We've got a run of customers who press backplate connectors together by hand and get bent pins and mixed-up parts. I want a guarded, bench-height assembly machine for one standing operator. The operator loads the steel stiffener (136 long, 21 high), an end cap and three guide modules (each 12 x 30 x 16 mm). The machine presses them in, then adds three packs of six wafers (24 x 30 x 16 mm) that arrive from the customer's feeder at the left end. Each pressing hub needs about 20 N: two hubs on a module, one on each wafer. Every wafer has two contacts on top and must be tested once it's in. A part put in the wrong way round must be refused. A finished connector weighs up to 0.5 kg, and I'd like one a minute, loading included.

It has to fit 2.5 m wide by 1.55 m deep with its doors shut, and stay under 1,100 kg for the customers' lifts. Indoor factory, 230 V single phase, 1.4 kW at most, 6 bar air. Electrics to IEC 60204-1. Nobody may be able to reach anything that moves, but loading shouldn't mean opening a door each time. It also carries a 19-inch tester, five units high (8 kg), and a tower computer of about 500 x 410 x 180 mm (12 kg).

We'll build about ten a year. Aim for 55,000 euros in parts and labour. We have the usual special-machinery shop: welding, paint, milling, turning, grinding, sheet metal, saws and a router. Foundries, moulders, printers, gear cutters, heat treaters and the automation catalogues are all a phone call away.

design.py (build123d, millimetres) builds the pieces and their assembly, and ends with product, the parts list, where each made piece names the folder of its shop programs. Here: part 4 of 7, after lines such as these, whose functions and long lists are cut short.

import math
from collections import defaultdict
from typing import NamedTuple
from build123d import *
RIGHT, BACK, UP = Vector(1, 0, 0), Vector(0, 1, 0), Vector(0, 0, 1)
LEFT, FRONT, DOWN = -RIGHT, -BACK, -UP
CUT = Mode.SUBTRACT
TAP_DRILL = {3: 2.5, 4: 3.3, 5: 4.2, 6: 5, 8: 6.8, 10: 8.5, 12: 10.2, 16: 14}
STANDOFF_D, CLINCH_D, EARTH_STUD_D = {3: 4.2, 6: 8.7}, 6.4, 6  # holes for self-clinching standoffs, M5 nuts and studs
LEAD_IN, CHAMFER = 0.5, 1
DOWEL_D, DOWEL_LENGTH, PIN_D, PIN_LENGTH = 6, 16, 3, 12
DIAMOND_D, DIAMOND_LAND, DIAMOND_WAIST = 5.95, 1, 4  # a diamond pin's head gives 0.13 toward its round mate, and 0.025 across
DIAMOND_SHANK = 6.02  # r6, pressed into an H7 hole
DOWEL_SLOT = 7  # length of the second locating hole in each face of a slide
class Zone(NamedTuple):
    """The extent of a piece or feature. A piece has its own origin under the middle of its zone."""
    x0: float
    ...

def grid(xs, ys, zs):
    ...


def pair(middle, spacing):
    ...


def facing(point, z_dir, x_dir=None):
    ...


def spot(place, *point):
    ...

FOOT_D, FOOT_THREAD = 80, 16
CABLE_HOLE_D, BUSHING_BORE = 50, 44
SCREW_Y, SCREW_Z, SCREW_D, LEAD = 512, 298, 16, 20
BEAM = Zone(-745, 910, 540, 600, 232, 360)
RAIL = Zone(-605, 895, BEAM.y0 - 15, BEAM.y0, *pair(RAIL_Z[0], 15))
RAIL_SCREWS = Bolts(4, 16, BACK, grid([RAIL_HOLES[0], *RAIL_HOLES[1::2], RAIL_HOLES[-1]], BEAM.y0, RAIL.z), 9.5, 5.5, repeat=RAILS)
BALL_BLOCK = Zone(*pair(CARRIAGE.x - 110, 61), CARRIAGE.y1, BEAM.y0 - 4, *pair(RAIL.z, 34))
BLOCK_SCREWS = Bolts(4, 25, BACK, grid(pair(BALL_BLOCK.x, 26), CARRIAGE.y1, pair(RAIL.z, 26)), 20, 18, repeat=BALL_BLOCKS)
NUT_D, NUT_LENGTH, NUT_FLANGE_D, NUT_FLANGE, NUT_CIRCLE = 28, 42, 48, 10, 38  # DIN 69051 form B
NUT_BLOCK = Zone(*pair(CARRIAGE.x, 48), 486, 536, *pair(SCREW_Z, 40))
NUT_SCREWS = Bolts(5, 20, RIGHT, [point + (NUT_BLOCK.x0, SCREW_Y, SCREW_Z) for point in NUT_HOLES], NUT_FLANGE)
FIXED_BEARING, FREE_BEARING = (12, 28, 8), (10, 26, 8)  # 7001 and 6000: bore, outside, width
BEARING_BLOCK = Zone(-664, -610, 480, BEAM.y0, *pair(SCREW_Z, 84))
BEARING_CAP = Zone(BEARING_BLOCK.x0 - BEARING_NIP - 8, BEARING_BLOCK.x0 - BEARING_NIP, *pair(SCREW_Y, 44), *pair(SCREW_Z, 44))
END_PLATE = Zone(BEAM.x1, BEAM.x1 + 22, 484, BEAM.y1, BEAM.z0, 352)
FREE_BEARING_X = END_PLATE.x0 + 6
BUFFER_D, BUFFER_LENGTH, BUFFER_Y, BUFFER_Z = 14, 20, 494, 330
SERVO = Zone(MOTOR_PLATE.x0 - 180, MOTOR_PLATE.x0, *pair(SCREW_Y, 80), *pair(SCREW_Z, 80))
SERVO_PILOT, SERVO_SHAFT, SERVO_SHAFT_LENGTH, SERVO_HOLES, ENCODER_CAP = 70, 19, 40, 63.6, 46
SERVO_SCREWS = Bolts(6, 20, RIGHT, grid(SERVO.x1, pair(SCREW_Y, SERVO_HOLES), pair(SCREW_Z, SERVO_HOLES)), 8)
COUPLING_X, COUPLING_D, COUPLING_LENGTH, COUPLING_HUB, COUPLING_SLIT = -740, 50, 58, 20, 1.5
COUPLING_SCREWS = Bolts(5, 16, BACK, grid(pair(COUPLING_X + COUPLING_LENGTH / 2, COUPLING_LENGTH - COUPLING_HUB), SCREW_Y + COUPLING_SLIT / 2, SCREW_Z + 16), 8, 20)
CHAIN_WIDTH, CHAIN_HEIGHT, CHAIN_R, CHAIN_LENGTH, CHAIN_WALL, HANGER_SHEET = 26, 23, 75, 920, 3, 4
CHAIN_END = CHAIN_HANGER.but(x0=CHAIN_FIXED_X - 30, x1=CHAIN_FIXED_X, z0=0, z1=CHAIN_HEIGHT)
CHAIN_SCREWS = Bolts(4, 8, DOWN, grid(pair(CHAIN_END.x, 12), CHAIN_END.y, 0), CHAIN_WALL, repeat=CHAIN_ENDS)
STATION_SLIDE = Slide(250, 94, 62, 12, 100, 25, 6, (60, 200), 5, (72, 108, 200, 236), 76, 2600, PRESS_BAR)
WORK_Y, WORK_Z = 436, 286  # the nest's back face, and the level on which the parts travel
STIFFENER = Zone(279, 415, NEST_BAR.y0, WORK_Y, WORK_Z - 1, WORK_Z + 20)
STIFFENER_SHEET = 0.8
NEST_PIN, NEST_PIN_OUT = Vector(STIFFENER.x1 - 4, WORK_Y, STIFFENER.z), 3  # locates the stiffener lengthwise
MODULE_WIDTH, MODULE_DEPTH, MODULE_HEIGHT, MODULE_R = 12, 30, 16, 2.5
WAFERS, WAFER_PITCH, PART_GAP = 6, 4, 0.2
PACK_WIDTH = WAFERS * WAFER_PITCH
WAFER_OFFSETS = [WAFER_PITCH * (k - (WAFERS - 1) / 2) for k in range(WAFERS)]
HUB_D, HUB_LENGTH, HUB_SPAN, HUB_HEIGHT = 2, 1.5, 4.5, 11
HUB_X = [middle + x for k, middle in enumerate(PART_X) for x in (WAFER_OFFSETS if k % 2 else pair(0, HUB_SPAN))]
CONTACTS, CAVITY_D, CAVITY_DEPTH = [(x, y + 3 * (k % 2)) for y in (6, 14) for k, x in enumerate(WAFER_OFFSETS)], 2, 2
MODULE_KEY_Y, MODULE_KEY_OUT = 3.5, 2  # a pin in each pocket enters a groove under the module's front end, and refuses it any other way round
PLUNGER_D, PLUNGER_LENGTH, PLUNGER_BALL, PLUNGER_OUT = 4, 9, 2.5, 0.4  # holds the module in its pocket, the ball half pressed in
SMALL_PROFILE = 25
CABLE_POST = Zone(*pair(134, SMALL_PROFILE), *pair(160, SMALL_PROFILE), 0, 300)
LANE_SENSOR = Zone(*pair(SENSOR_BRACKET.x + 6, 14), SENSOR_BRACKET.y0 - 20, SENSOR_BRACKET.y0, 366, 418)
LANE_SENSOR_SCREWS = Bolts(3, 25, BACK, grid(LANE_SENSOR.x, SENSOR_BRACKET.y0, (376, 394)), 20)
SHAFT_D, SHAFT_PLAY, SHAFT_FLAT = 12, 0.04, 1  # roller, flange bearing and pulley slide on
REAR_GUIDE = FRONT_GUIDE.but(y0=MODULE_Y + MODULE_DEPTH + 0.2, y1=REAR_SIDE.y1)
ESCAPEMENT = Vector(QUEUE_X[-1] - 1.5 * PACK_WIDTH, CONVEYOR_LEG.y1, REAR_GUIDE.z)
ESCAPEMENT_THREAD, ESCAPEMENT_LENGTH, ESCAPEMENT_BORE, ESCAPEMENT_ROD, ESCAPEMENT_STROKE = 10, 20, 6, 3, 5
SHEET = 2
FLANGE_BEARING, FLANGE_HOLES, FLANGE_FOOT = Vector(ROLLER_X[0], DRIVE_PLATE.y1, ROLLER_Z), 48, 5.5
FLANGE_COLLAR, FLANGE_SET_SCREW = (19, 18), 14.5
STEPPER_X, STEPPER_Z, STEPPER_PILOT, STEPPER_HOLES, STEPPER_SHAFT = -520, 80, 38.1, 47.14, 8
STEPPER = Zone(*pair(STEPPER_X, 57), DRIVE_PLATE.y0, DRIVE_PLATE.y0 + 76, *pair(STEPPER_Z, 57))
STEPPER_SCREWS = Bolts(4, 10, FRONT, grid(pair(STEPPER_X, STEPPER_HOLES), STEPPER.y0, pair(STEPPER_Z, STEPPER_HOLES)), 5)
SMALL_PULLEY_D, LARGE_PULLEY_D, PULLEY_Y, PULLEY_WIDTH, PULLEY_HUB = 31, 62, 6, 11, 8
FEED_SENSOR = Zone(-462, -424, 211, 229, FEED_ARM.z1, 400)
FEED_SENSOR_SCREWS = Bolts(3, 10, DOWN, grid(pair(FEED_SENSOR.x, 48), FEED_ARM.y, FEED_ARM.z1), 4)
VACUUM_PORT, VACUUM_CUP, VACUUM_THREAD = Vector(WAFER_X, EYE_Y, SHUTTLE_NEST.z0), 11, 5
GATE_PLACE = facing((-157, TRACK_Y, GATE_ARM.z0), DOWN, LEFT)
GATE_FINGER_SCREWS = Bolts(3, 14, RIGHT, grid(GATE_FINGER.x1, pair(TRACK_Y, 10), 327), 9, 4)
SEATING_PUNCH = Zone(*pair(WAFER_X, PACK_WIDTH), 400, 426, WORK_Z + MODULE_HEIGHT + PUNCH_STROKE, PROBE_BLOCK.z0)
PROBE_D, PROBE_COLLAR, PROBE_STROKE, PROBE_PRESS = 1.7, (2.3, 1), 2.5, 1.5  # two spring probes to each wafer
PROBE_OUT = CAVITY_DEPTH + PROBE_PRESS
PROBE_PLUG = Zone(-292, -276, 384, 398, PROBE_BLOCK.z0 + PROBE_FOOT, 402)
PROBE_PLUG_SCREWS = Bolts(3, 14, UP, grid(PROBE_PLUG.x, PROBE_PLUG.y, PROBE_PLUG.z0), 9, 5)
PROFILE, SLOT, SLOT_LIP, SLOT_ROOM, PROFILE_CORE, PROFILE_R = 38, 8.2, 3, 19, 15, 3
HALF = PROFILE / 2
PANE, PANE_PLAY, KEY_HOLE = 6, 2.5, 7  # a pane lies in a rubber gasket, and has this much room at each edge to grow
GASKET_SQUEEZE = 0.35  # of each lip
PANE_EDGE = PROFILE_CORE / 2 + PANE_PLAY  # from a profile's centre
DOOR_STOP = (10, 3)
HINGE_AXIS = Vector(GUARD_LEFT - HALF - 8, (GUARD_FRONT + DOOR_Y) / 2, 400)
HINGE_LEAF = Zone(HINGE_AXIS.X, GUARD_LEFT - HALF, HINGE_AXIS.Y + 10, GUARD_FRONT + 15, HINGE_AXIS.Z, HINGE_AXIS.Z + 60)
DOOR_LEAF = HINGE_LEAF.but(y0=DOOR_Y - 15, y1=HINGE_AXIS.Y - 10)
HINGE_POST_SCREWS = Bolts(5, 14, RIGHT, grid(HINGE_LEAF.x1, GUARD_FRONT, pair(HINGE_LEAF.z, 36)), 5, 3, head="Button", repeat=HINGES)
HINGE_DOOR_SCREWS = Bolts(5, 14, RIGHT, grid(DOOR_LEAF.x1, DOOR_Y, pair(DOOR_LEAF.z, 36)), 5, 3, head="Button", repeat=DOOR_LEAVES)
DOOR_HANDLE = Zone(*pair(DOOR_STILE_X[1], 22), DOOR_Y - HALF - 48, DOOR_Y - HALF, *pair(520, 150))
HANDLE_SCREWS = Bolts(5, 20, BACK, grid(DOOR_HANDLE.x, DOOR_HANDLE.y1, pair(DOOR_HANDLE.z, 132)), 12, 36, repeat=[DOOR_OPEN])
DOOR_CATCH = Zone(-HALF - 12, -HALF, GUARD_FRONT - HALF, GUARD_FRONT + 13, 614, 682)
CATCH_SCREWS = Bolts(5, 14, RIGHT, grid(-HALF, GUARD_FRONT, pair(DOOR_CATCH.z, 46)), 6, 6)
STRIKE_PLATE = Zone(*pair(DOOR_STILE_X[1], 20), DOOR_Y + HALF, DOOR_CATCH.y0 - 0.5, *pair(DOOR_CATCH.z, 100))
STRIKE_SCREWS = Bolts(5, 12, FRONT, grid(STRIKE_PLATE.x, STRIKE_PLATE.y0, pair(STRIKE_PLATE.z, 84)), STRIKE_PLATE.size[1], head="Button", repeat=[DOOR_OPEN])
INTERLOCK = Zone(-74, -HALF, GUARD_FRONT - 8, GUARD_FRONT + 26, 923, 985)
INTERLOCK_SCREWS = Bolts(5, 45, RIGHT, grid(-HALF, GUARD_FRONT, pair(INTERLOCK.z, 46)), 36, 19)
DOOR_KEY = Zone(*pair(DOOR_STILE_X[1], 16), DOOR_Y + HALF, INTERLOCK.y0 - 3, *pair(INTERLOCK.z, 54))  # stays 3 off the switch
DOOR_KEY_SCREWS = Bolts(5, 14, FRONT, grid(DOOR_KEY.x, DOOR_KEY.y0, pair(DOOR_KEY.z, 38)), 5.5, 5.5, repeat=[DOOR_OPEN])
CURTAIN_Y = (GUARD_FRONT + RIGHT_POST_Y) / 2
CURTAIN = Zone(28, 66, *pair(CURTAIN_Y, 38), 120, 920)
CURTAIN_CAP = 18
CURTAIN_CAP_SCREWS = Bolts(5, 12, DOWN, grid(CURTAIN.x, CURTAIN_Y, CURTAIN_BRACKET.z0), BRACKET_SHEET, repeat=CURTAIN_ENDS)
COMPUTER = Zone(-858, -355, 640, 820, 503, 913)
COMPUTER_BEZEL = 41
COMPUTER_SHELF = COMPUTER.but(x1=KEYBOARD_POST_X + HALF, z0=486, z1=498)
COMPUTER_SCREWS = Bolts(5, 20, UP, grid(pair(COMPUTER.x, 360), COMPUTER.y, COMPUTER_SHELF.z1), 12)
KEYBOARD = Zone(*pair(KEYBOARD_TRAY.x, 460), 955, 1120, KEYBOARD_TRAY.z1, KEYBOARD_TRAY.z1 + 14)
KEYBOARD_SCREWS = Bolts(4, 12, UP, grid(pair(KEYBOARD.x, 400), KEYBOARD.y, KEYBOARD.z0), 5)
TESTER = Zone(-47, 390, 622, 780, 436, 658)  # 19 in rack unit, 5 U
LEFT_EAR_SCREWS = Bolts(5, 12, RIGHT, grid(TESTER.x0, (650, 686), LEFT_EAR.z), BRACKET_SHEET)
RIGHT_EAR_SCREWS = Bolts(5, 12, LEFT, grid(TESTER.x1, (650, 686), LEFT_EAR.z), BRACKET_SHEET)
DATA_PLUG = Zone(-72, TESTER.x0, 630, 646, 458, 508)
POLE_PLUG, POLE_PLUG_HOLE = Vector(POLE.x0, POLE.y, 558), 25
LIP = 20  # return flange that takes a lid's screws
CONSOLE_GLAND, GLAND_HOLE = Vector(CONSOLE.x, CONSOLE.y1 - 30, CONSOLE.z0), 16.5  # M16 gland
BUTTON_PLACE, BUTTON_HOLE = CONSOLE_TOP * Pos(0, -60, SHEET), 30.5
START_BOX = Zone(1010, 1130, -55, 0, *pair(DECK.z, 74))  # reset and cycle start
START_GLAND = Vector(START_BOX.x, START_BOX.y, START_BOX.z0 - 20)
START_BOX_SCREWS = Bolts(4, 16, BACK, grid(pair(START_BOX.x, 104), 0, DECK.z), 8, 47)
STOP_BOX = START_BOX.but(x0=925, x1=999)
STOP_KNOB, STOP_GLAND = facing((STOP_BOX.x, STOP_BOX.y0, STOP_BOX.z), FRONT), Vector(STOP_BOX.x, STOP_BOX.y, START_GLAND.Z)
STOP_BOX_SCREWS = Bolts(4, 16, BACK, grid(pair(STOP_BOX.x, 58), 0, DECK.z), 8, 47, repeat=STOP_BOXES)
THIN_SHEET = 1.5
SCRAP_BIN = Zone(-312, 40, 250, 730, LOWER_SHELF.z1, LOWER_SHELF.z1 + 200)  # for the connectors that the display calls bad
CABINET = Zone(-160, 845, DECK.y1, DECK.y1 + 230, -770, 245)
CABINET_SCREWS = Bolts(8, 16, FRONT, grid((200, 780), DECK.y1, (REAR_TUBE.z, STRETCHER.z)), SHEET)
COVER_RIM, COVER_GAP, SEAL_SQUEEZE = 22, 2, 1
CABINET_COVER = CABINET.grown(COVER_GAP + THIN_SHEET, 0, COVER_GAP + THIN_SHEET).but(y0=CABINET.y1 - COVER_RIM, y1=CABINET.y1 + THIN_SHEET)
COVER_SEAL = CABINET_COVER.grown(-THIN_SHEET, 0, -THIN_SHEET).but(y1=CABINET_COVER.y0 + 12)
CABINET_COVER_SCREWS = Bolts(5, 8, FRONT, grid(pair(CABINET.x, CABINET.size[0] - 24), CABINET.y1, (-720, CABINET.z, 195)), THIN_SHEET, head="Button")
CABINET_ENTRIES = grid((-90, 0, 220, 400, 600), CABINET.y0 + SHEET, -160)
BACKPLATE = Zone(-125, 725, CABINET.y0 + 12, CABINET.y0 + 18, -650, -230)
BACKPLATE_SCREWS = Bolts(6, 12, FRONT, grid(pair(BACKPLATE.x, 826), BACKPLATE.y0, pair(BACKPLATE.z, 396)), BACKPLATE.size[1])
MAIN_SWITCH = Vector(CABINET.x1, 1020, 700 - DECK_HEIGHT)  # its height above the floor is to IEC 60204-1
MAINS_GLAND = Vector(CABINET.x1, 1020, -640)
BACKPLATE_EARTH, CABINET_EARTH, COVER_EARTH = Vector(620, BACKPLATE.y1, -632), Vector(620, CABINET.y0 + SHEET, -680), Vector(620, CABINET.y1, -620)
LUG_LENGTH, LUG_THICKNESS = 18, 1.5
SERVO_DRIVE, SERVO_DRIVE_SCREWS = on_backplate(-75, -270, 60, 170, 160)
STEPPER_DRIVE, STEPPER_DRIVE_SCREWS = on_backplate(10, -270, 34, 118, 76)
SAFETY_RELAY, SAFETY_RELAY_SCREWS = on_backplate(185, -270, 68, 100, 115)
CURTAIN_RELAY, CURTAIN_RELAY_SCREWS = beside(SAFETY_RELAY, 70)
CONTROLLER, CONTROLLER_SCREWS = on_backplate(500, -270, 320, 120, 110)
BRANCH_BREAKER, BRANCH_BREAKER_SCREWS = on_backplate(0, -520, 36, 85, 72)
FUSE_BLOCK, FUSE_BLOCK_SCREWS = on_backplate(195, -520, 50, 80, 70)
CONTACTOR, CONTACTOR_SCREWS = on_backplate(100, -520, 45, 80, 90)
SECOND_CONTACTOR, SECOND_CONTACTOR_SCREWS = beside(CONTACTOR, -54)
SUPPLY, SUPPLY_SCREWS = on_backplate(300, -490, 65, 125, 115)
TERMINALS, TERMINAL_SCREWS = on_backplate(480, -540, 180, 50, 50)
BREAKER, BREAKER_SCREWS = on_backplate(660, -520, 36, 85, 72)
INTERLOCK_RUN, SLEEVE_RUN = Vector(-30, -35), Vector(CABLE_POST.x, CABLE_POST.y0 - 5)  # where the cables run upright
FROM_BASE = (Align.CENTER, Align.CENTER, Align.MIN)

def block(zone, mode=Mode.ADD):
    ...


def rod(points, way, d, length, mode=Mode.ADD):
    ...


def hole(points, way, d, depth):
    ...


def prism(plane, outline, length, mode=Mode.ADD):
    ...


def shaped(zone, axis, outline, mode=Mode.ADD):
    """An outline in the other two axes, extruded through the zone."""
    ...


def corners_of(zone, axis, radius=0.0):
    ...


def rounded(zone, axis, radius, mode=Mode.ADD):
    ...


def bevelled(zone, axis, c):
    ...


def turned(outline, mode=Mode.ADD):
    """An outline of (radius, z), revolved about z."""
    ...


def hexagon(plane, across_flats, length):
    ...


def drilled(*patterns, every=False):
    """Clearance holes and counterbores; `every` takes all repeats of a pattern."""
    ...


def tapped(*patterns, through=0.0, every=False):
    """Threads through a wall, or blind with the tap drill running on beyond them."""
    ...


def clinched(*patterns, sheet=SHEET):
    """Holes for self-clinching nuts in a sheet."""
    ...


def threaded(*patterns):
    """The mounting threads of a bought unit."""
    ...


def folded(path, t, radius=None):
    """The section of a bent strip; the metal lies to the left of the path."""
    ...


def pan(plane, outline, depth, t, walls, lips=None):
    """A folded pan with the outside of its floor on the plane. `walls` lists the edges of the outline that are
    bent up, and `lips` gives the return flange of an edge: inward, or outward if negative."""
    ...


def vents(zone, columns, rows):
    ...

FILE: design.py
def make_scrap_bin():
    with BuildPart() as part, Locations(SCRAP_BIN.home):
        pan(Plane.XY.offset(SCRAP_BIN.z0), corners_of(SCRAP_BIN, "z"), SCRAP_BIN.size[2], THIN_SHEET, range(4))
    return part.part


def make_cabinet():
    c = CABINET
    with BuildPart() as part, Locations(c.home):
        seen_from_behind = corners_of(c.but(x0=-c.x1, x1=-c.x0), "y")
        pan(Plane((0, c.y0, 0), x_dir=LEFT, z_dir=BACK), seen_from_behind, c.size[1], SHEET, range(4), {1: LIP, 3: LIP})
        hole(CABINET_ENTRIES, FRONT, CABLE_HOLE_D, SHEET)
        hole(BACKPLATE_SCREWS.seats, FRONT, STANDOFF_D[6], BACKPLATE.y0 - c.y0)
        hole(MAIN_SWITCH, LEFT, 22.5, SHEET)
        hole(MAINS_GLAND, LEFT, GLAND_HOLE, SHEET)
        hole(CABINET_EARTH, FRONT, EARTH_STUD_D, SHEET)
        drilled(CABINET_SCREWS)
        clinched(CABINET_COVER_SCREWS)
    return part.part


def make_cabinet_cover():
    c = CABINET_COVER
    with BuildPart() as part, Locations(c.home):
        pan(Plane.XZ.offset(-c.y1), corners_of(c, "y"), c.size[1], THIN_SHEET, range(4))
        vents(c, pair(CABINET.x, 600), [*range(-720, -660, 15), *range(140, 200, 15)])
        hole(COVER_EARTH, BACK, EARTH_STUD_D, THIN_SHEET)
        drilled(CABINET_COVER_SCREWS)
    return part.part


def make_backplate():
    with BuildPart() as part, Locations(BACKPLATE.home):
        rounded(BACKPLATE, "y", 4)
        drilled(BACKPLATE_SCREWS)
        hole(BACKPLATE_EARTH, FRONT, EARTH_STUD_D, BACKPLATE.size[1])
        tapped(SERVO_DRIVE_SCREWS, STEPPER_DRIVE_SCREWS, SAFETY_RELAY_SCREWS, CURTAIN_RELAY_SCREWS, CONTROLLER_SCREWS, CONTACTOR_SCREWS, SECOND_CONTACTOR_SCREWS,
               SUPPLY_SCREWS, TERMINAL_SCREWS, BREAKER_SCREWS, BRANCH_BREAKER_SCREWS, FUSE_BLOCK_SCREWS, through=BACKPLATE.size[1])
    return part.part


# ================================================================ Bought parts, to their catalogue sizes
CAP_HEAD = {3: (5.5, 2.5), 4: (7, 3), 5: (8.5, 4), 6: (10, 5), 8: (13, 6), 10: (16, 8)}  # ISO 4762: head, key
BUTTON_HEAD = {3: (5.7, 2), 4: (7.6, 2.5), 5: (9.5, 3), 6: (10.5, 4), 8: (14, 5)}  # ISO 7380: head, key
SCREW_AXIS = facing((0, SCREW_Y, SCREW_Z), RIGHT)
SCREW_END, LOCK_THREAD, LOCK_NUT_WIDTH = -704, (-681, -668), 8
SCREW_SHOULDER = BEARING_CAP.x1 + 2 * FIXED_BEARING[2]
CLIP_X, CLIP_GROOVE = FREE_BEARING_X + FREE_BEARING[2], 9.6
RUNNING = 0.05  # play a side in bought guides
PISTON, ROD_BUSH = 6, 8
BUTTON_STROKE = 6
KNUCKLE, HINGE_PIN = 19.9, 6
SHOULDER_THREAD = {4: 8, 5: 9.5}  # length of a shoulder screw's thread
INNER_RING = 0.32  # of a bearing's section


def make_screw(head, d, length):
    across, key = (CAP_HEAD if head == "Cap" else BUTTON_HEAD)[d]
    r, rim, tip = d / 2, across / 2, min(0.12 * d, 0.6)
    top = d if head == "Cap" else 0.55 * d
    crown = [(rim, 0.9 * top), (0.9 * rim, top)] if head == "Cap" else [(rim, 0.15 * top), (0.9 * rim, 0.4 * top), (0.68 * rim, 0.75 * top), (0.43 * rim, top)]
    with BuildPart() as part:
        turned([(0, -length), (r - tip, -length), (r, tip - length), (r, 0), (rim, 0), *crown, (0, top)])
        with BuildSketch(Plane.XY.offset(top)):
            RegularPolygon(key / 2, 6, major_radius=False)
        extrude(amount=-0.55 * top, mode=CUT)
    return part.part


def make_set_screw(d, length):
    with BuildPart() as part:
        turned([(0, -length), (0.4 * d, -length), (d / 2, 0.1 * d - length), (d / 2, 0), (0, 0)])
        with BuildSketch():
            RegularPolygon(d / 4, 6, major_radius=False)
        extrude(amount=-0.6 * d, mode=CUT)
    return part.part


def make_nut(d, across_flats, height):
    with BuildPart() as part:
        hexagon(Plane.XY, across_flats, height)
        hole((0, 0, 0), UP, d, height)
    return part.part


def make_clinch_nut():
    with BuildPart() as part:
        turned([(2.5, -0.9), (CLINCH_D / 2, -0.9), (CLINCH_D / 2, 0), (4.35, 0), (4.35, 2), (2.5, 2)])
    return part.part


def make_earth_stud():
    with BuildPart() as part:
        Cylinder(EARTH_STUD_D / 2, 20, align=FROM_BASE)
        chamfer(part.edges().sort_by(Axis.Z)[-1], 0.6)
    return part.part


def make_earth_lug():
    with BuildPart() as part:
        Cylinder(6, LUG_THICKNESS, align=FROM_BASE)
        block(Zone(-LUG_LENGTH, 0, -3, 3, 0, LUG_THICKNESS))
        rod((-LUG_LENGTH, 0, 3), RIGHT, 5.5, 9)
        hole((0, 0, 0), UP, 6.4, LUG_THICKNESS)
    return part.part


def make_slot_nut():
    half = [(4, 0.5), (4, SLOT_LIP), (8.5, SLOT_LIP), (8.5, 6.4), (6, 9)]
    with BuildPart() as part:
        prism(Plane.YZ.offset(-8), half + [(-u, v) for u, v in half[::-1]], 16)
        hole((0, 0, 0), UP, 5, 9)
    return part.part


def make_dowel(d, length):
    with BuildPart() as part:
        Cylinder(d / 2, length, align=FROM_BASE)
        chamfer(part.edges().filter_by(GeomType.CIRCLE), d / 10)
    return part.part


def make_diamond_pin():
    """The lower half is the head, relieved to two lands; the upper half is the round shank."""
    land, waist, r, head = DIAMOND_LAND / 2, DIAMOND_WAIST / 2, DIAMOND_SHANK / 2, DOWEL_LENGTH / 2
    crest = math.sqrt((DIAMOND_D / 2) ** 2 - land ** 2)
    with BuildPart() as part:
        turned([(0, 0), (r - LEAD_IN, 0), (DIAMOND_D / 2, CHAMFER), (DIAMOND_D / 2, head), (r, head),
                (r, DOWEL_LENGTH - LEAD_IN), (r - LEAD_IN, DOWEL_LENGTH), (0, DOWEL_LENGTH)])
        for side in (1, -1):
            relief = [(waist, 0), (land, crest), (land, r), (r, r), (r, -r), (land, -r), (land, -crest)]
            prism(Plane.XY, [(side * u, v) for u, v in relief], head, CUT)
    return part.part


def make_shoulder_screw(d, length, thread_d):
    thread, r, tip, head, top = thread_d / 2, (d - SHAFT_PLAY) / 2, -SHOULDER_THREAD[thread_d], d / 2 + 2, length + 0.75 * d
    with BuildPart() as part:
        turned([(0, tip), (thread - LEAD_IN, tip), (thread, tip + LEAD_IN), (thread, 0), (r, 0), (r, length), (head, length), (head, top), (0, top)])
        with BuildSketch(Plane.XY.offset(top)):
            RegularPolygon(d / 4, 6, major_radius=False)
        extrude(amount=-2.5, mode=CUT)
    return part.part


def make_ball_plunger():
    """Its origin, like the ball's, is where the ball touches the module."""
    with BuildPart() as part:
        rod(UP * PLUNGER_OUT, UP, PLUNGER_D, PLUNGER_LENGTH)
        hole((0, 0, 0), UP, PLUNGER_BALL, PLUNGER_BALL + PLUNGER_OUT)
        with BuildSketch(Plane.XY.offset(PLUNGER_OUT + PLUNGER_LENGTH)):
            RegularPolygon(1, 6, major_radius=False)
        extrude(amount=-2, mode=CUT)
    return part.part


def make_plunger_ball():
    with BuildPart() as part:
        Sphere(PLUNGER_BALL / 2, align=FROM_BASE)
    return part.part


def make_ring(bore, outside, width):
    with BuildPart() as part:
        Cylinder(outside / 2, width, align=FROM_BASE)
        Hole(bore / 2)
    return part.part


def make_inner_ring(bore, outside, width):
    return make_ring(bore, bore + INNER_RING * (outside - bore), width)


def make_outer_ring(bore, outside, width):
    return make_ring(bore + INNER_RING * (outside - bore) + 2 * RUNNING, outside, width)


def make_flange_bearing():
    """Housing and outer ring; the spherical seat between them is not drawn"""
    with BuildPart() as part:
        prism(Plane.XY, [(0, -40, 8), (21, 0, 18), (0, 40, 8), (-21, 0, 18)], FLANGE_FOOT)
        Cylinder(17, 11.5, align=FROM_BASE)
        hole((0, 0, 0), UP, FLANGE_COLLAR[0] + 2 * RUNNING, FLANGE_COLLAR[1])
        hole((0, 0, 4 - RUNNING), UP, FLANGE_COLLAR[0] + 4 + 2 * RUNNING, 4 + 2 * RUNNING)
        hole(grid(0, pair(0, FLANGE_HOLES), 0), UP, 7, FLANGE_FOOT)
    return part.part


def make_flange_insert():
    d, length = FLANGE_COLLAR
    with BuildPart() as part:
        rod(UP, UP, d, length - 1)
        rod(UP * 4, UP, d + 4, 4)  # the balls
        hole((0, 0, 0), UP, SHAFT_D, length)
        hole(UP * FLANGE_SET_SCREW, RIGHT, 4, d)
    return part.part


def make_chain_end():
    with BuildPart() as part, Locations(CHAIN_END.home):
        block(CHAIN_END)
        block(CHAIN_END.grown(0, -CHAIN_WALL).but(z0=CHAIN_WALL), CUT)
        drilled(CHAIN_SCREWS)
    return part.part


def make_levelling_foot():
    with BuildPart() as part:
        turned([(0, 0), (FOOT_D / 2, 0), (FOOT_D / 2, 8), (14, 20), (FOOT_THREAD / 2, 20), (FOOT_THREAD / 2, 95), (0, 95)])
    return part.part


def rail_section(play):
    half = [(7.5, 0), (7.5, 6), (5.5, 8), (5.5, 9.5), (7.5, 11.5), (7.5, 15 + play)]
    return [(BEAM.y0 - v, RAIL.z + side * (u + play)) for side in (1, -1) for u, v in half[::side]]


def make_guide_rail():
    with BuildPart() as part, Locations(RAIL.home):
        shaped(RAIL, "x", rail_section(0))
        drilled(RAIL_SCREWS)
    return part.part


def make_ball_block():
    with BuildPart() as part, Locations(BALL_BLOCK.home):
        block(BALL_BLOCK.grown(-10))
        block(BALL_BLOCK.grown(0, -0.5, -0.5))  # end caps with wipers
        shaped(BALL_BLOCK, "x", rail_section(RUNNING), CUT)
        threaded(BLOCK_SCREWS)
    return part.part


def make_ball_screw():
    r, fixed, free = SCREW_D / 2, FIXED_BEARING[0] / 2, FREE_BEARING[0] / 2
    with BuildPart() as track:
        with BuildSketch(Plane.XZ), Locations((r + 0.4, 0)):
            Circle(1.8)
        sweep(path=Edge.make_helix(LEAD, LEAD, r), is_frenet=True)
    with BuildPart() as part:
        turned([(0, SCREW_END), (free - LEAD_IN, SCREW_END), (free, SCREW_END + LEAD_IN), (free, LOCK_THREAD[0]), (fixed, LOCK_THREAD[0]),
                (fixed, SCREW_SHOULDER), (r, SCREW_SHOULDER), (r, FREE_BEARING_X - 1), (r - 1, FREE_BEARING_X), (free, FREE_BEARING_X),
                (free, CLIP_X), (CLIP_GROOVE / 2, CLIP_X), (CLIP_GROOVE / 2, CLIP_X + 1.1), (free, CLIP_X + 1.1),
                (free, CLIP_X + 4), (free - LEAD_IN, CLIP_X + 4.5), (0, CLIP_X + 4.5)])
        with Locations(*[Pos(0, 0, z) * Rot(Z=90) for z in range(BEARING_BLOCK.x1 + 15, END_PLATE.x0 - LEAD, LEAD)]):
            add(track.part, mode=CUT)
    return part.part


def make_lock_nut():
    with BuildPart() as part:
        bevelled(Zone(*pair(0, 19), *pair(0, 19), 0, LOCK_NUT_WIDTH), "z", 3)
        hole((0, 0, 0), UP, FIXED_BEARING[0], LOCK_NUT_WIDTH)
        hole((-9.5, 0, LOCK_NUT_WIDTH / 2), RIGHT, 2, 2)  # socket of its locking screw
    return part.part


def make_circlip():
    """DIN 471, for a 10 shaft."""
    with BuildPart() as part:
        Cylinder(6.8, 1, align=FROM_BASE)
        Hole(CLIP_GROOVE / 2)
        block(Zone(0, 8, -0.8, 0.8, 0, 1), CUT)
    return part.part


def make_ball_nut():
    flange = Vector(NUT_BLOCK.x0 - NUT_FLANGE, SCREW_Y, SCREW_Z)
    with BuildPart() as part, Locations(NUT_BLOCK.home):
        rod(flange, RIGHT, NUT_FLANGE_D, NUT_FLANGE)
        block(NUT_BLOCK.grown(NUT_FLANGE), Mode.INTERSECT)
        rod(flange, RIGHT, NUT_D, NUT_FLANGE + NUT_LENGTH)
        hole(flange, RIGHT, SCREW_D + 2 * RUNNING, NUT_FLANGE + NUT_LENGTH)
        drilled(NUT_SCREWS)
    return part.part


def rotor_outline(shaft_d, rotor_d, length, out, play):
    shaft_r, rotor_r = shaft_d / 2 + play, rotor_d / 2 + play
    return [(0, -length - play), (shaft_r, -length - play), (shaft_r, 12 - length - play), (rotor_r, 12 - length - play),
            (rotor_r, play - 14), (shaft_r, play - 14), (shaft_r, out - LEAD_IN), (shaft_r - LEAD_IN, out), (0, out)]


SERVO_PLACE = SCREW_AXIS * Pos(0, 0, SERVO.x1)
SERVO_ROTOR = (SERVO_SHAFT, 44, 150, SERVO_SHAFT_LENGTH)
SERVO_SOCKETS = grid((SERVO.x0 + 22, SERVO.x0 + 70), SERVO.y1, SCREW_Z)  # encoder, power
STEPPER_PLACE = facing((STEPPER_X, STEPPER.y0, STEPPER_Z), FRONT)
STEPPER_ROTOR = (STEPPER_SHAFT, 30, 68, 21)


def make_servo_motor():
    seam = SERVO.x0 + ENCODER_CAP
    with BuildPart() as part, Locations(SERVO.home):
        bevelled(SERVO.but(x0=seam + 1), "x", 4)
        bevelled(SERVO.grown(0, -1, -1), "x", 4)
        bevelled(SERVO.but(x1=seam), "x", 4)
        for point in grid(SERVO.x, pair(SCREW_Y, 80), pair(SCREW_Z, 80)):  # room for the flange screws
            rounded(Zone(SERVO.x0, SERVO.x1 - SERVO_SCREWS.grip, *pair(point.Y, 30), *pair(point.Z, 30)), "x", 6, CUT)
        for point in grid(SERVO.x, (SERVO.y0, SERVO.y1), pair(SCREW_Z, 40)) + grid(SERVO.x, pair(SCREW_Y, 40), (SERVO.z0, SERVO.z1)):  # grooves of the case
            block(Zone(SERVO.x0, SERVO.x1 - 2 * SERVO_SCREWS.grip, *pair(point.Y, 3), *pair(point.Z, 3)), CUT)
        rounded(Zone(SERVO.x0 + 4, seam - 6, *pair(SCREW_Y, 36), SERVO.z1, SERVO.z1 + 14), "z", 4)  # terminal box
        rod(SERVO_SOCKETS, BACK, 22, 14)
        rod(SERVO_PLACE.position, RIGHT, SERVO_PILOT, 3)
        drilled(SERVO_SCREWS)
        with Locations(SERVO_PLACE):
            turned(rotor_outline(*SERVO_ROTOR, RUNNING), CUT)
    return part.part


def make_servo_rotor():
    with BuildPart() as part:
        turned(rotor_outline(*SERVO_ROTOR, 0))
    return part.part


COUPLING_PLACE = SCREW_AXIS * Pos(0, 0, COUPLING_X)


def make_coupling():
    r, waist, hub = COUPLING_D / 2, COUPLING_D / 2 - 5, COUPLING_HUB
    half = [(r - 1, 0), (r, 1), (r, hub), (waist, hub), (waist, hub + 3), (r, hub + 3)]
    with BuildPart() as part:
        turned([(0, 0), *half, *[(u, COUPLING_LENGTH - v) for u, v in half[::-1]], (0, COUPLING_LENGTH)])
        hole((0, 0, 0), UP, SERVO_SHAFT, hub + 2)
        hole((0, 0, 0), UP, FREE_BEARING[0], COUPLING_LENGTH)
        for z in (0, COUPLING_LENGTH - hub - 3):  # slit of each clamping hub
            block(Zone(*pair(0, COUPLING_SLIT), 0, r, z, z + hub + 3), CUT)
        with Locations(COUPLING_PLACE.inverse()):
            drilled(COUPLING_SCREWS)
            threaded(COUPLING_SCREWS)
    return part.part


def make_stepper_motor():
    with BuildPart() as part, Locations(STEPPER.home):
        rounded(STEPPER, "y", 4)
        for point in grid(pair(STEPPER_X, 57), STEPPER.y, pair(STEPPER_Z, 57)):
            rounded(Zone(*pair(point.X, 20), STEPPER.y0 + STEPPER_SCREWS.grip, STEPPER.y1, *pair(point.Z, 20)), "y", 4, CUT)
        rod(STEPPER_PLACE.position, FRONT, STEPPER_PILOT, 1.6)
        drilled(STEPPER_SCREWS)
        with Locations(STEPPER_PLACE):
            turned(rotor_outline(*STEPPER_ROTOR, RUNNING), CUT)
    return part.part


def make_stepper_rotor():
    r = STEPPER_SHAFT / 2
    with BuildPart() as part:
        turned(rotor_outline(*STEPPER_ROTOR, 0))
        block(Zone(r - SHAFT_FLAT, r, -r, r, 6, STEPPER_ROTOR[3]), CUT)
    return part.part


def make_pulley(d, bore):
    r, hub = d / 2, bore / 2 + 8  # teeth left plain
    with BuildPart() as part:
        turned([(bore / 2, -PULLEY_WIDTH - 1), (r + 3, -PULLEY_WIDTH - 1), (r + 3, -PULLEY_WIDTH), (r, -PULLEY_WIDTH), (r, 0),
                (r + 3, 0), (r + 3, 1), (hub, 1), (hub, PULLEY_HUB), (bore / 2, PULLEY_HUB)])
        hole((hub, 0, PULLEY_HUB / 2), LEFT, 4, hub)
    return part.part


def make_belt(distance, first_d, second_d, thickness, width):
    """An endless belt over two wheels, at x = 0 and x = distance."""
    lean = math.degrees(math.asin((second_d - first_d) / 2 / distance))
    with BuildPart() as part:
        with BuildSketch():
            for extra, mode in ((thickness, Mode.ADD), (0, CUT)):
                first = [RIGHT.rotate(Axis.Z, a) * (first_d / 2 + extra) for a in (90 + lean, 180, 270 - lean)]
                second = [RIGHT * distance + RIGHT.rotate(Axis.Z, a) * (second_d / 2 + extra) for a in (270 - lean, 0, 90 + lean)]
                with BuildLine():
                    ThreePointArc(*first)
                    Line(first[2], second[0])
                    ThreePointArc(*second)
                    Line(second[2], first[0])
                make_face(mode=mode)
        extrude(amount=width / 2, both=True)
    return part.part


def make_buffer():
    with BuildPart() as part:
        turned([(0, -6), (2, -6), (2, 0), (BUFFER_D / 2, 0), (BUFFER_D / 2 - 1, BUFFER_LENGTH), (0, BUFFER_LENGTH)])
    return part.part


def slide_levels(s):
    """Heights of a slide's cylinder block and of its rail."""
    return round(0.58 * s.height), round(0.8 * s.height)


def slide_rail(s, play):
    low, high = slide_levels(s)
    half = [(s.width / 4 + play, low), (0.3 * s.width + play, high + play)]
    return half + [(-u, v) for u, v in half[::-1]]


def slide_bores(s, x):
    return grid(x, pair(0, s.width / 2), slide_levels(s)[0] / 2)


def slide_ports(s):
    """The long slides have their push-in fittings on the side, the short ones in their end caps."""
    return grid((0.6 * s.length, 0.85 * s.length), s.width / 2, slide_levels(s)[0] / 2) if s is STATION_SLIDE else slide_bores(s, 0)


def locating_holes(points, way):
    """A slide's round locating hole, and the slot in line with it."""
    first, second = points
    depth = DOWEL_LENGTH / 2 + 1
    hole(first, way, DOWEL_D, depth)
    with BuildSketch(Plane(second, x_dir=second - first, z_dir=way)) as slot:
        SlotOverall(DOWEL_SLOT, DOWEL_D)
    extrude(slot.sketch, depth, dir=way, mode=CUT)


def make_slide_body(s):
    low, high = slide_levels(s)
    body = Zone(0, s.length, *pair(0, s.width), 0, low)
    with BuildPart() as part:
        bevelled(body, "x", 1)
        shaped(body, "x", slide_rail(s, 0))
        bevelled(body.grown(0, -2).but(x1=0.05 * s.length, z0=low - 1, z1=high + 3), "x", 1)  # stroke adjuster
        rod(grid(0, pair(0, 0.75 * s.width), (low + high) / 2 + 1), LEFT, 0.16 * s.height, 2)
        rod(slide_bores(s, 0), LEFT, min(s.bore + 4, low - 4), 3)
        for y in pair(0, s.width):  # switch grooves
            block(Zone(0, s.length, *pair(y, 0.07 * s.width), 0.7 * low, 0.85 * low), CUT)
        if s is STATION_SLIDE:
            rod(slide_ports(s), BACK, 10, 10)
            locating_holes(s.base_dowels(Pos()), UP)
        hole(slide_bores(s, s.length - ROD_BUSH), LEFT, s.bore, s.stroke + PISTON)
        hole(slide_bores(s, s.length), LEFT, s.bore / 2 + 2 * RUNNING, ROD_BUSH)
        hole(s.base(Pos()), UP, s.base_d, 2.5 * s.base_d)
    return part.part


GATE_TABLE_HOLES = [spot(GATE_PLACE.inverse(), *point) for point in GATE_FINGER_SCREWS.seats]

def make_slide_table(s):
    table = Zone(0.18 * s.length, s.length, *pair(0, s.width), slide_levels(s)[0] + 1, s.height)
    with BuildPart() as part:
        bevelled(table, "x", 1)
        shaped(table, "x", slide_rail(s, RUNNING), CUT)
        bevelled(table.but(x0=s.length, x1=s.length + s.end_plate, z0=1), "x", 1)
        rod(slide_bores(s, s.length), LEFT, s.bore / 2, ROD_BUSH + s.stroke)
        rod(slide_bores(s, s.length - ROD_BUSH - s.stroke), LEFT, s.bore - 2 * RUNNING, PISTON)
        for y, inward in zip(pair(0, s.width), (BACK, FRONT)):  # sunk screws of the guide
            hole(grid((0.28 * s.length, 0.9 * s.length), y, table.z), inward, 0.4 * table.size[2], 1.5)
        if s is STATION_SLIDE:
            rod(grid(table.x0, (-26, 0, 26), s.height - 6), LEFT, 7, 2)  # screws of the end cover
            for row in (0, 2):
                locating_holes(s.table_dowels(Pos(), row), DOWN)
        if s.table_holes:
            hole(s.table(Pos(), *range(len(s.table_holes))), DOWN, s.table_d, 2.25 * s.table_d)
        else:
            hole(GATE_TABLE_HOLES, LEFT, s.table_d, 2.25 * s.table_d)
    return part.part


ELBOW_OUT, ELBOW_TAIL = 8, 14  # of a push-in elbow for 4 mm tube
ESCAPEMENT_PLACE, VACUUM_PLACE = facing(ESCAPEMENT, BACK, DOWN), facing(VACUUM_PORT, DOWN)
ESCAPEMENT_PISTON = DOWN * 4  # its rear face, retracted


def elbow(across_flats):
    hexagon(Plane.XY, across_flats, 3)
    rod((0, 0, 0), UP, 8, ELBOW_OUT + 5)
    rod(UP * ELBOW_OUT, RIGHT, 7, ELBOW_TAIL)


def make_vacuum_elbow():
    with BuildPart() as part:
        elbow(9)
        rod((0, 0, 0), DOWN, VACUUM_THREAD, 4)
        hole(DOWN * 4, UP, 2.5, ELBOW_OUT + 6)
        hole(UP * ELBOW_OUT, RIGHT, 2, ELBOW_TAIL)
    return part.part


def make_escapement_cylinder():
    with BuildPart() as part:
        elbow(12)
        rod((0, 0, 0), DOWN, ESCAPEMENT_THREAD, ESCAPEMENT_LENGTH)
        hole(ESCAPEMENT_PISTON, DOWN, ESCAPEMENT_BORE, PISTON + ESCAPEMENT_STROKE)
        hole(ESCAPEMENT_PISTON, DOWN, ESCAPEMENT_ROD + 2 * RUNNING, ESCAPEMENT_LENGTH)
    return part.part


def make_escapement_rod():
    """Retracted, its tip is 1 inside the rear guide."""
    with BuildPart() as part:
        rod(ESCAPEMENT_PISTON, DOWN, ESCAPEMENT_BORE - 2 * RUNNING, PISTON)
        rod(ESCAPEMENT_PISTON, DOWN, ESCAPEMENT_ROD, ESCAPEMENT.Y + ESCAPEMENT_PISTON.Z - REAR_GUIDE.y0 - 1)
    return part.part


def make_sensor(zone, bolts, long_axis):
    """A block sensor or amplifier with two mounting holes."""
    with BuildPart() as part, Locations(zone.home):
        rounded(zone, long_axis, 2)
        drilled(bolts)
    return part.part


LANE_SOCKET = facing((LANE_SENSOR.x, LANE_SENSOR.y0, 409), FRONT, RIGHT)
PLUG_THREAD, PLUG_ELBOW, PLUG_TAIL = 8, 22, 24
BARREL = (-26, 30)
EYE_LENGTH = 8
PROBE_TOP, PROBE_PISTON, PROBE_TIP, PROBE_BORE = 36, 8, 0.8, 1.4


def make_lane_sensor():
    with BuildPart() as part, Locations(LANE_SENSOR.home):
        rounded(LANE_SENSOR, "y", 2)
        rod(LANE_SOCKET.position, FRONT, 12, PLUG_THREAD)
        drilled(LANE_SENSOR_SCREWS)
    return part.part


def make_feed_sensor():
    with BuildPart() as part, Locations(FEED_SENSOR.home):
        block(FEED_SENSOR)
        block(FEED_SENSOR.grown(10, -3).but(z1=FEED_SENSOR.z0 + FEED_SENSOR_SCREWS.grip))
        drilled(FEED_SENSOR_SCREWS)
    return part.part


def make_feed_sensor_head():
    with BuildPart() as part, Locations(FEED_SENSOR.home):
        rounded(FEED_SENSOR.but(z0=FEED_SENSOR.z1, z1=FEED_SENSOR.z1 + 18), "x", 7)
    return part.part


def make_spot_sensor(side_view=False):
    with BuildPart() as part:
        hexagon(Plane.XY, 7, 3)
        rod((0, 0, -EYE_LENGTH), UP, 4, 2 * EYE_LENGTH)
        if side_view:
            block(Zone(-2, 2, -2, -1.4, EYE_LENGTH - 3, EYE_LENGTH), CUT)  # its window looks down on the connector
    return part.part


def make_barrel():
    """An M12 x 1 barrel with its hexagon: a sensor or a panel socket."""
    with BuildPart() as part:
        hexagon(Plane.XY, 17, 4)
        rod((0, 0, BARREL[0]), UP, 12, BARREL[1] - BARREL[0])
    return part.part


def make_angled_plug():
    with BuildPart() as part:
        turned([(0, 0), (8, 0), (8, PLUG_ELBOW + 8, 3), (0, PLUG_ELBOW + 8)])
        rod((0, 0, PLUG_ELBOW - 1), RIGHT, 10, PLUG_TAIL)
        hole((0, 0, 0), UP, 12, PLUG_THREAD)
    return part.part


def make_plug(width, height, length):
    """A cable plug with its shell in the socket below z = 0."""
    with BuildPart() as part:
        rounded(Zone(*pair(0, width), *pair(0, height), 0, length), "z", 3)
        rod((0, 0, 0), DOWN, 10, 8)
    return part.part


def make_probe_plug():
    with BuildPart() as part, Locations(PROBE_PLUG.home):
        rounded(PROBE_PLUG, "z", 2)
        threaded(PROBE_PLUG_SCREWS)
    return part.part


def make_probe():
    """The receptacle. Its collar lies between punch and block, and epoxy keeps it from turning."""
    with BuildPart() as part:
        rod(UP * 3, UP, PROBE_D, PROBE_TOP - 3)
        rod(UP * SEATING_PUNCH.size[2], UP, *PROBE_COLLAR)
        hole((0, 0, 0), UP, PROBE_TIP + 2 * RUNNING, PROBE_PISTON)
        hole(UP * PROBE_PISTON, UP, PROBE_BORE, PISTON + PROBE_STROKE)
    return part.part


def make_probe_plunger():
    with BuildPart() as part:
        turned([(0, -PROBE_OUT), (0.2, -PROBE_OUT), (PROBE_TIP / 2, LEAD_IN - PROBE_OUT), (PROBE_TIP / 2, PROBE_PISTON), (0, PROBE_PISTON)])
        rod(UP * PROBE_PISTON, UP, PROBE_BORE - RUNNING, PISTON)
    return part.part


def make_module(width):
    """A moulded module, or a pack of wafers."""
    r, pack = HUB_D / 2, width == PACK_WIDTH  # crush ribs left plain
    with BuildPart() as part:
        rounded(Zone(*pair(0, width), 0, MODULE_DEPTH, 0, MODULE_HEIGHT), "z", MODULE_R)
        chamfer(part.edges().group_by(Axis.Z)[0], LEAD_IN)
        with Locations(*[facing(point, BACK) for point in grid(WAFER_OFFSETS if pack else pair(0, HUB_SPAN), MODULE_DEPTH, HUB_HEIGHT)]):
            turned([(0, -r), (r, -r), (r, HUB_LENGTH - LEAD_IN), (r - LEAD_IN, HUB_LENGTH), (0, HUB_LENGTH)])
        if pack:
            with Locations((0, MODULE_DEPTH / 2, MODULE_HEIGHT)), GridLocations(WAFER_PITCH, 0, WAFERS - 1, 1):
                Box(0.4, MODULE_DEPTH, 2, mode=CUT)
            hole([(x, y, MODULE_HEIGHT) for x, y in CONTACTS], DOWN, CAVITY_D, CAVITY_DEPTH)
        else:
            hole((0, MODULE_DEPTH / 2, MODULE_HEIGHT), DOWN, 6, MODULE_HEIGHT - 3)
            block(Zone(*pair(0, PIN_D), 0, MODULE_KEY_Y + PIN_D, 0, MODULE_KEY_OUT).grown(PART_GAP, 0, PART_GAP), CUT)
    return part.part


def make_stiffener():
    s = STIFFENER
    with BuildPart() as part, Locations(s.home):
        shaped(s, "x", folded([(s.y0, s.z0), (s.y1, s.z0), (s.y1, s.z1), (s.y0, s.z1)], STIFFENER_SHEET))
        hole(grid(HUB_X, s.y1, WORK_Z + HUB_HEIGHT), FRONT, HUB_D, STIFFENER_SHEET)
        rounded(Zone(*pair(NEST_PIN.X, PIN_D + RUNNING), s.y, s.y1, *pair(NEST_PIN.Z, 5)), "y", 1, CUT)
    return part.part


def make_post_cap():
    with BuildPart() as part:
        rounded(Zone(-HALF, HALF, -HALF, HALF, 0, 5), "z", PROFILE_R)
        rod((0, 0, 0), DOWN, TAP_DRILL[8] + 0.08, 10)
    return part.part


def make_gasket(pane, all_round=False):
    """A U-section on the edges of a pane that lie in slots: the sides and the top, or all four."""
    outside = pane.grown(*((SLOT - PANE) / 2 if size == PANE else PANE_PLAY for size in pane.size))
    sight = pane.grown(*(PANE if size == PANE else PANE_EDGE - HALF for size in pane.size))
    with BuildPart() as part, Locations(pane.home):
        block(outside if all_round else outside.but(z0=pane.z0))
        block(sight if all_round else sight.but(z0=pane.z0), CUT)
        block(pane.grown(*(-GASKET_SQUEEZE * (size == PANE) for size in pane.size)), CUT)
    return part.part


def make_cover_seal():
    inward = -COVER_GAP - SEAL_SQUEEZE
    with BuildPart() as part, Locations(COVER_SEAL.home):
        block(COVER_SEAL)
        block(COVER_SEAL.grown(inward, 0, inward), CUT)
    return part.part


def make_pole_plug():
    r = POLE_PLUG_HOLE / 2
    with BuildPart() as part:
        turned([(0, -8), (r - LEAD_IN, -8), (r + 0.4, -5), (r + 0.4, 0), (19, 0), (17, 3), (0, 3)])
    return part.part


def make_bushing(blind=False):
    bore, r = BUSHING_BORE / 2, CABLE_HOLE_D / 2
    with BuildPart() as part:
        turned([(bore, -8), (r - LEAD_IN, -8), (r + 0.6, -5), (r + 0.6, 0), (r + 3, 0), (r + 3, 2), (bore, 2, 1.5)])
        if blind:
            rod((0, 0, 0), UP, CABLE_HOLE_D, 2)
    return part.part


def make_gland():
    with BuildPart() as part:
        turned([(0, -8), (8, -8), (8, 0), (7.6, 3.5), (7.6, 5.5), (10.6, 5.5), (10.6, 19), (7.6, 25), (0, 25)])
        hexagon(Plane.XY, 19, 3.5)
        hole((0, 0, -8), UP, 9.6, 33)
    return part.part


ENTRY_THREAD, ENTRY_INSERT = 12, (8, 12)


def make_entry_gland():
    r = CABLE_HOLE_D / 2
    with BuildPart() as part:
        turned([(0, -ENTRY_THREAD), (r, -ENTRY_THREAD), (r, 7), (r + 2, 7), (r + 2, 24, 3), (0, 24)])
        hexagon(Plane.XY, 55, 6)
        hole(DOWN * ENTRY_THREAD, UP, BUSHING_BORE, CABLE_HOLE_D)
        hole(UP * ENTRY_INSERT[0], UP, BUSHING_BORE + 3, ENTRY_INSERT[1])
    return part.part


def make_entry_insert():
    """Each cable pierces it and is gripped; it is drawn unpierced"""
    with BuildPart() as part:
        rod(UP * ENTRY_INSERT[0], UP, BUSHING_BORE + 3, ENTRY_INSERT[1])
    return part.part


def make_tie_mount(width, height, bore):
    with BuildPart() as part:
        rounded(Zone(-10, 10, *pair(0, width), 0, 3), "z", 2)
        rod((-2, 0, height), RIGHT, bore + 3.5, 4)
        hole((-2, 0, height), RIGHT, bore, 4)
    return part.part


def make_cable_tie(d, width):
    with BuildPart() as part:
        Cylinder(d / 2 + 1.2, width, align=FROM_BASE)
        block(Zone(-d / 2 - 1.3 * width, 0, -2.5, 2.5, -1, width + 1))
        Hole(d / 2 - 0.3)  # drawn tight
    return part.part


def make_post_tie():
    """Round the cable post and the sleeve in front of it."""
    inside = Zone(*pair(0, SMALL_PROFILE), -4, CABLE_POST.y1 - SLEEVE_RUN.Y, 0, 4.8)
    with BuildPart() as part:
        rounded(inside.grown(1.2, 1.2), "z", 3)
        block(Zone(-4, 4, -10, 0, -1, 5.8))
        rounded(inside, "z", 1.8, CUT)
    return part.part


def hinge_leaf(leaf, knuckles):
    block(leaf)
    for z in knuckles:
        block(leaf.but(y0=min(leaf.y0, HINGE_AXIS.Y), y1=max(leaf.y1, HINGE_AXIS.Y), z0=leaf.z0 + z, z1=leaf.z0 + z + KNUCKLE))
        rod(HINGE_AXIS + UP * z, UP, 14, KNUCKLE)


def make_hinge_leaf():
    with BuildPart() as part, Locations(HINGE_LEAF.home):
        hinge_leaf(HINGE_LEAF, (0, HINGE_LEAF.size[2] - KNUCKLE))
        rod(HINGE_AXIS, UP, HINGE_PIN, HINGE_LEAF.size[2])
        drilled(HINGE_POST_SCREWS)
    return part.part


def make_door_leaf():
    with BuildPart() as part, Locations(DOOR_LEAF.home):
        hinge_leaf(DOOR_LEAF, [(DOOR_LEAF.size[2] - KNUCKLE) / 2])
        hole(HINGE_AXIS, UP, HINGE_PIN + 2 * RUNNING, DOOR_LEAF.size[2])
        drilled(HINGE_DOOR_SCREWS)
    return part.part


def make_door_handle():
    h = DOOR_HANDLE
    with BuildPart() as part, Locations(h.home):
        shaped(h, "x", [(h.y1, h.z0), (h.y1, h.z1), (h.y0, h.z1, 20), (h.y0, h.z0, 20)])
        rounded(h.grown(0, 20, -18).but(y0=h.y0 + 12), "x", 12, CUT)  # room for the fingers
        drilled(HANDLE_SCREWS)
    return part.part


def make_door_stop():
    d, height = DOOR_STOP
    with BuildPart() as part:
        turned([(0, 0), (d / 2, 0), (0.42 * d, -height), (0, -height)])
    return part.part


def make_strike_plate():
    with BuildPart() as part, Locations(STRIKE_PLATE.home):
        rounded(STRIKE_PLATE, "y", 3)
        drilled(STRIKE_SCREWS)
    return part.part


def make_door_catch():
    with BuildPart() as part, Locations(DOOR_CATCH.home):
        rounded(DOOR_CATCH, "x", 3)
        drilled(CATCH_SCREWS)
    return part.part


KEY_TONGUE = Zone(*pair(DOOR_KEY.x, 3), DOOR_KEY.y1, INTERLOCK.y0 + 20, *pair(DOOR_KEY.z, 22))


def make_interlock():
    with BuildPart() as part, Locations(INTERLOCK.home):
        rounded(INTERLOCK.but(x0=INTERLOCK.x0 + 6), "y", 2)
        rounded(INTERLOCK.grown(0, 0, -10), "y", 2)
        block(KEY_TONGUE.grown(1.5, 3, 1.5), CUT)
        hole(grid(INTERLOCK.x0 + 20, INTERLOCK.y0, pair(INTERLOCK.z, 50)), BACK, 6, 1.5)  # lid screws
        drilled(INTERLOCK_SCREWS)
    return part.part


def make_door_key():
    with BuildPart() as part, Locations(DOOR_KEY.home):
        rounded(DOOR_KEY, "y", 3)
        block(KEY_TONGUE)
        drilled(DOOR_KEY_SCREWS)
    return part.part


def make_curtain_bar():
    with BuildPart() as part, Locations(CURTAIN.home):
        rounded(CURTAIN, "z", 4)
        block(CURTAIN.grown(0, -10, -10).but(x0=CURTAIN.x1 - 1), CUT)  # window
    return part.part


CURTAIN_END = CURTAIN.but(z0=CURTAIN.z1, z1=CURTAIN.z1 + CURTAIN_CAP)


def make_curtain_cap():
    with BuildPart() as part, Locations(CURTAIN_END.home):
        rounded(CURTAIN_END.but(z1=CURTAIN.z1 + 6), "z", 4)
        rod((CURTAIN.x, CURTAIN_Y, CURTAIN.z1), UP, 30, CURTAIN_CAP)
        threaded(CURTAIN_CAP_SCREWS)
    return part.part


def make_legend_plate():
    with BuildPart() as part:
        rounded(Zone(-29, 29, -32, 29, 0, 1), "z", 3)
        hole((0, 0, 0), UP, BUTTON_HOLE, 1)
    return part.part


def make_button_body():
    with BuildPart() as part:
        turned([(0, -45), (15, -45), (15, 1), (24, 1), (24, 8), (21, 14), (6 + RUNNING, 14), (6 + RUNNING, 4),
                (9 + RUNNING, 4), (9 + RUNNING, -BUTTON_STROKE), (0, -BUTTON_STROKE)])
    return part.part


def make_stop_button():
    with BuildPart() as part:
        turned([(0, 0), (9, 0), (9, 4), (6, 4), (6, 14 + BUTTON_STROKE), (33, 14 + BUTTON_STROKE, 1), (33, 31, 6), (14, 38, 30), (0, 38)])
    return part.part


def make_start_box():
    with BuildPart() as part, Locations(START_BOX.home):
        rounded(START_BOX, "y", 6)
        for d, height in ((30, 8), (23, 10)):
            rod(grid(pair(START_BOX.x, 40), START_BOX.y0, START_BOX.z), FRONT, d, height)
        rod(START_GLAND, UP, 20, START_BOX.z0 - START_GLAND.Z)
        drilled(START_BOX_SCREWS)
    return part.part


def make_stop_box():
    with BuildPart() as part, Locations(STOP_BOX.home):
        rounded(STOP_BOX, "y", 6)
        rod(STOP_GLAND, UP, 20, STOP_BOX.z0 - STOP_GLAND.Z)
        drilled(STOP_BOX_SCREWS)
        with Locations(STOP_KNOB):
            rod((0, 0, 0), UP, 30, 14)
            hole((0, 0, 0), UP, 12 + 2 * RUNNING, 14)
            hole((0, 0, 4), DOWN, 18 + 2 * RUNNING, 4 + BUTTON_STROKE)
    return part.part


def make_stop_knob():
    with BuildPart() as part:
        turned([(0, 0), (9, 0), (9, 4), (6, 4), (6, 14 + BUTTON_STROKE), (20, 14 + BUTTON_STROKE, 1), (20, 34, 6), (0, 34)])
    return part.part


COMPUTER_SOCKETS = grid(COMPUTER.x1, 700, (888, 613, 553))  # network, tester, mains


def make_computer():
    c = COMPUTER
    skin = c.but(y1=c.y0 + 1.5)
    panel = skin.but(x0=-541, x1=c.x1 - 20, z0=c.z0 + 12, z1=c.z1 - 10)
    with BuildPart() as part, Locations(c.home):
        rounded(c.but(x0=c.x0 + COMPUTER_BEZEL + 2), "x", 6)
        rounded(c.grown(-5, -3, -3), "x", 6)
        rounded(c.but(x1=c.x0 + COMPUTER_BEZEL), "z", 12)
        for x in (panel.x0, panel.x1):  # seams of the side door
            block(panel.but(x0=x - 1, x1=x + 1), CUT)
        for z in (panel.z0, 640, 728, panel.z1):
            block(panel.but(z0=z - 1, z1=z + 1), CUT)
        for x in range(-495, -400, 42):
            block(panel.but(x0=x - 1, x1=x + 1, z1=705), CUT)
        block(panel.but(x0=-423, x1=-421, z0=728), CUT)
        hole(grid(range(-534, -515, 6), c.y0, range(872, 900, 6)), BACK, 4, 3)  # vent
        hole((c.x0 + 20, c.y0, 892), BACK, 8, 2)
        rod((-528, c.y0, 690), FRONT, 18, 5)  # door latch
        block(c.but(x0=-690, x1=-490, z0=c.z1 - 4), CUT)  # carrying recess
        rod(COMPUTER_SCREWS.seats, UP, 60, c.z0 - COMPUTER_SHELF.z1)  # feet
        threaded(COMPUTER_SCREWS)
        hole(COMPUTER_SOCKETS, LEFT, 10, 8)
    return part.part


def make_keyboard():
    with BuildPart() as part, Locations(KEYBOARD.home):
        rounded(KEYBOARD, "z", 8)
        for x, columns in ((KEYBOARD.x + 72, 15), (KEYBOARD.x - 108, 3), (KEYBOARD.x - 182, 4)):
            with Locations((x, KEYBOARD.y, KEYBOARD.z1)), GridLocations(19, 22, columns, 6):
                Box(15, 16, 6, align=FROM_BASE)
        threaded(KEYBOARD_SCREWS)
    return part.part


def make_tester():
    t = TESTER
    with BuildPart() as part, Locations(t.home):
        rounded(t, "x", 3)
        for x in (186, 198, 370, 381):  # guides of the adapters
            block(Zone(*pair(x, 5), t.y0 - 3, t.y0, 490, 625))
        block(Zone(*pair(178, 1.5), t.y0, t.y0 + 1, t.z0, t.z1), CUT)  # panel seam
        rod(grid((138, 236, 334), t.y0, t.z1 - 12), FRONT, 8, 2)
        rod((t.x1 - 14, t.y, t.z1), UP, 12, 4)
        hole((t.x0, DATA_PLUG.y, DATA_PLUG.z), RIGHT, 10, 8)
        threaded(LEFT_EAR_SCREWS, RIGHT_EAR_SCREWS)
    return part.part
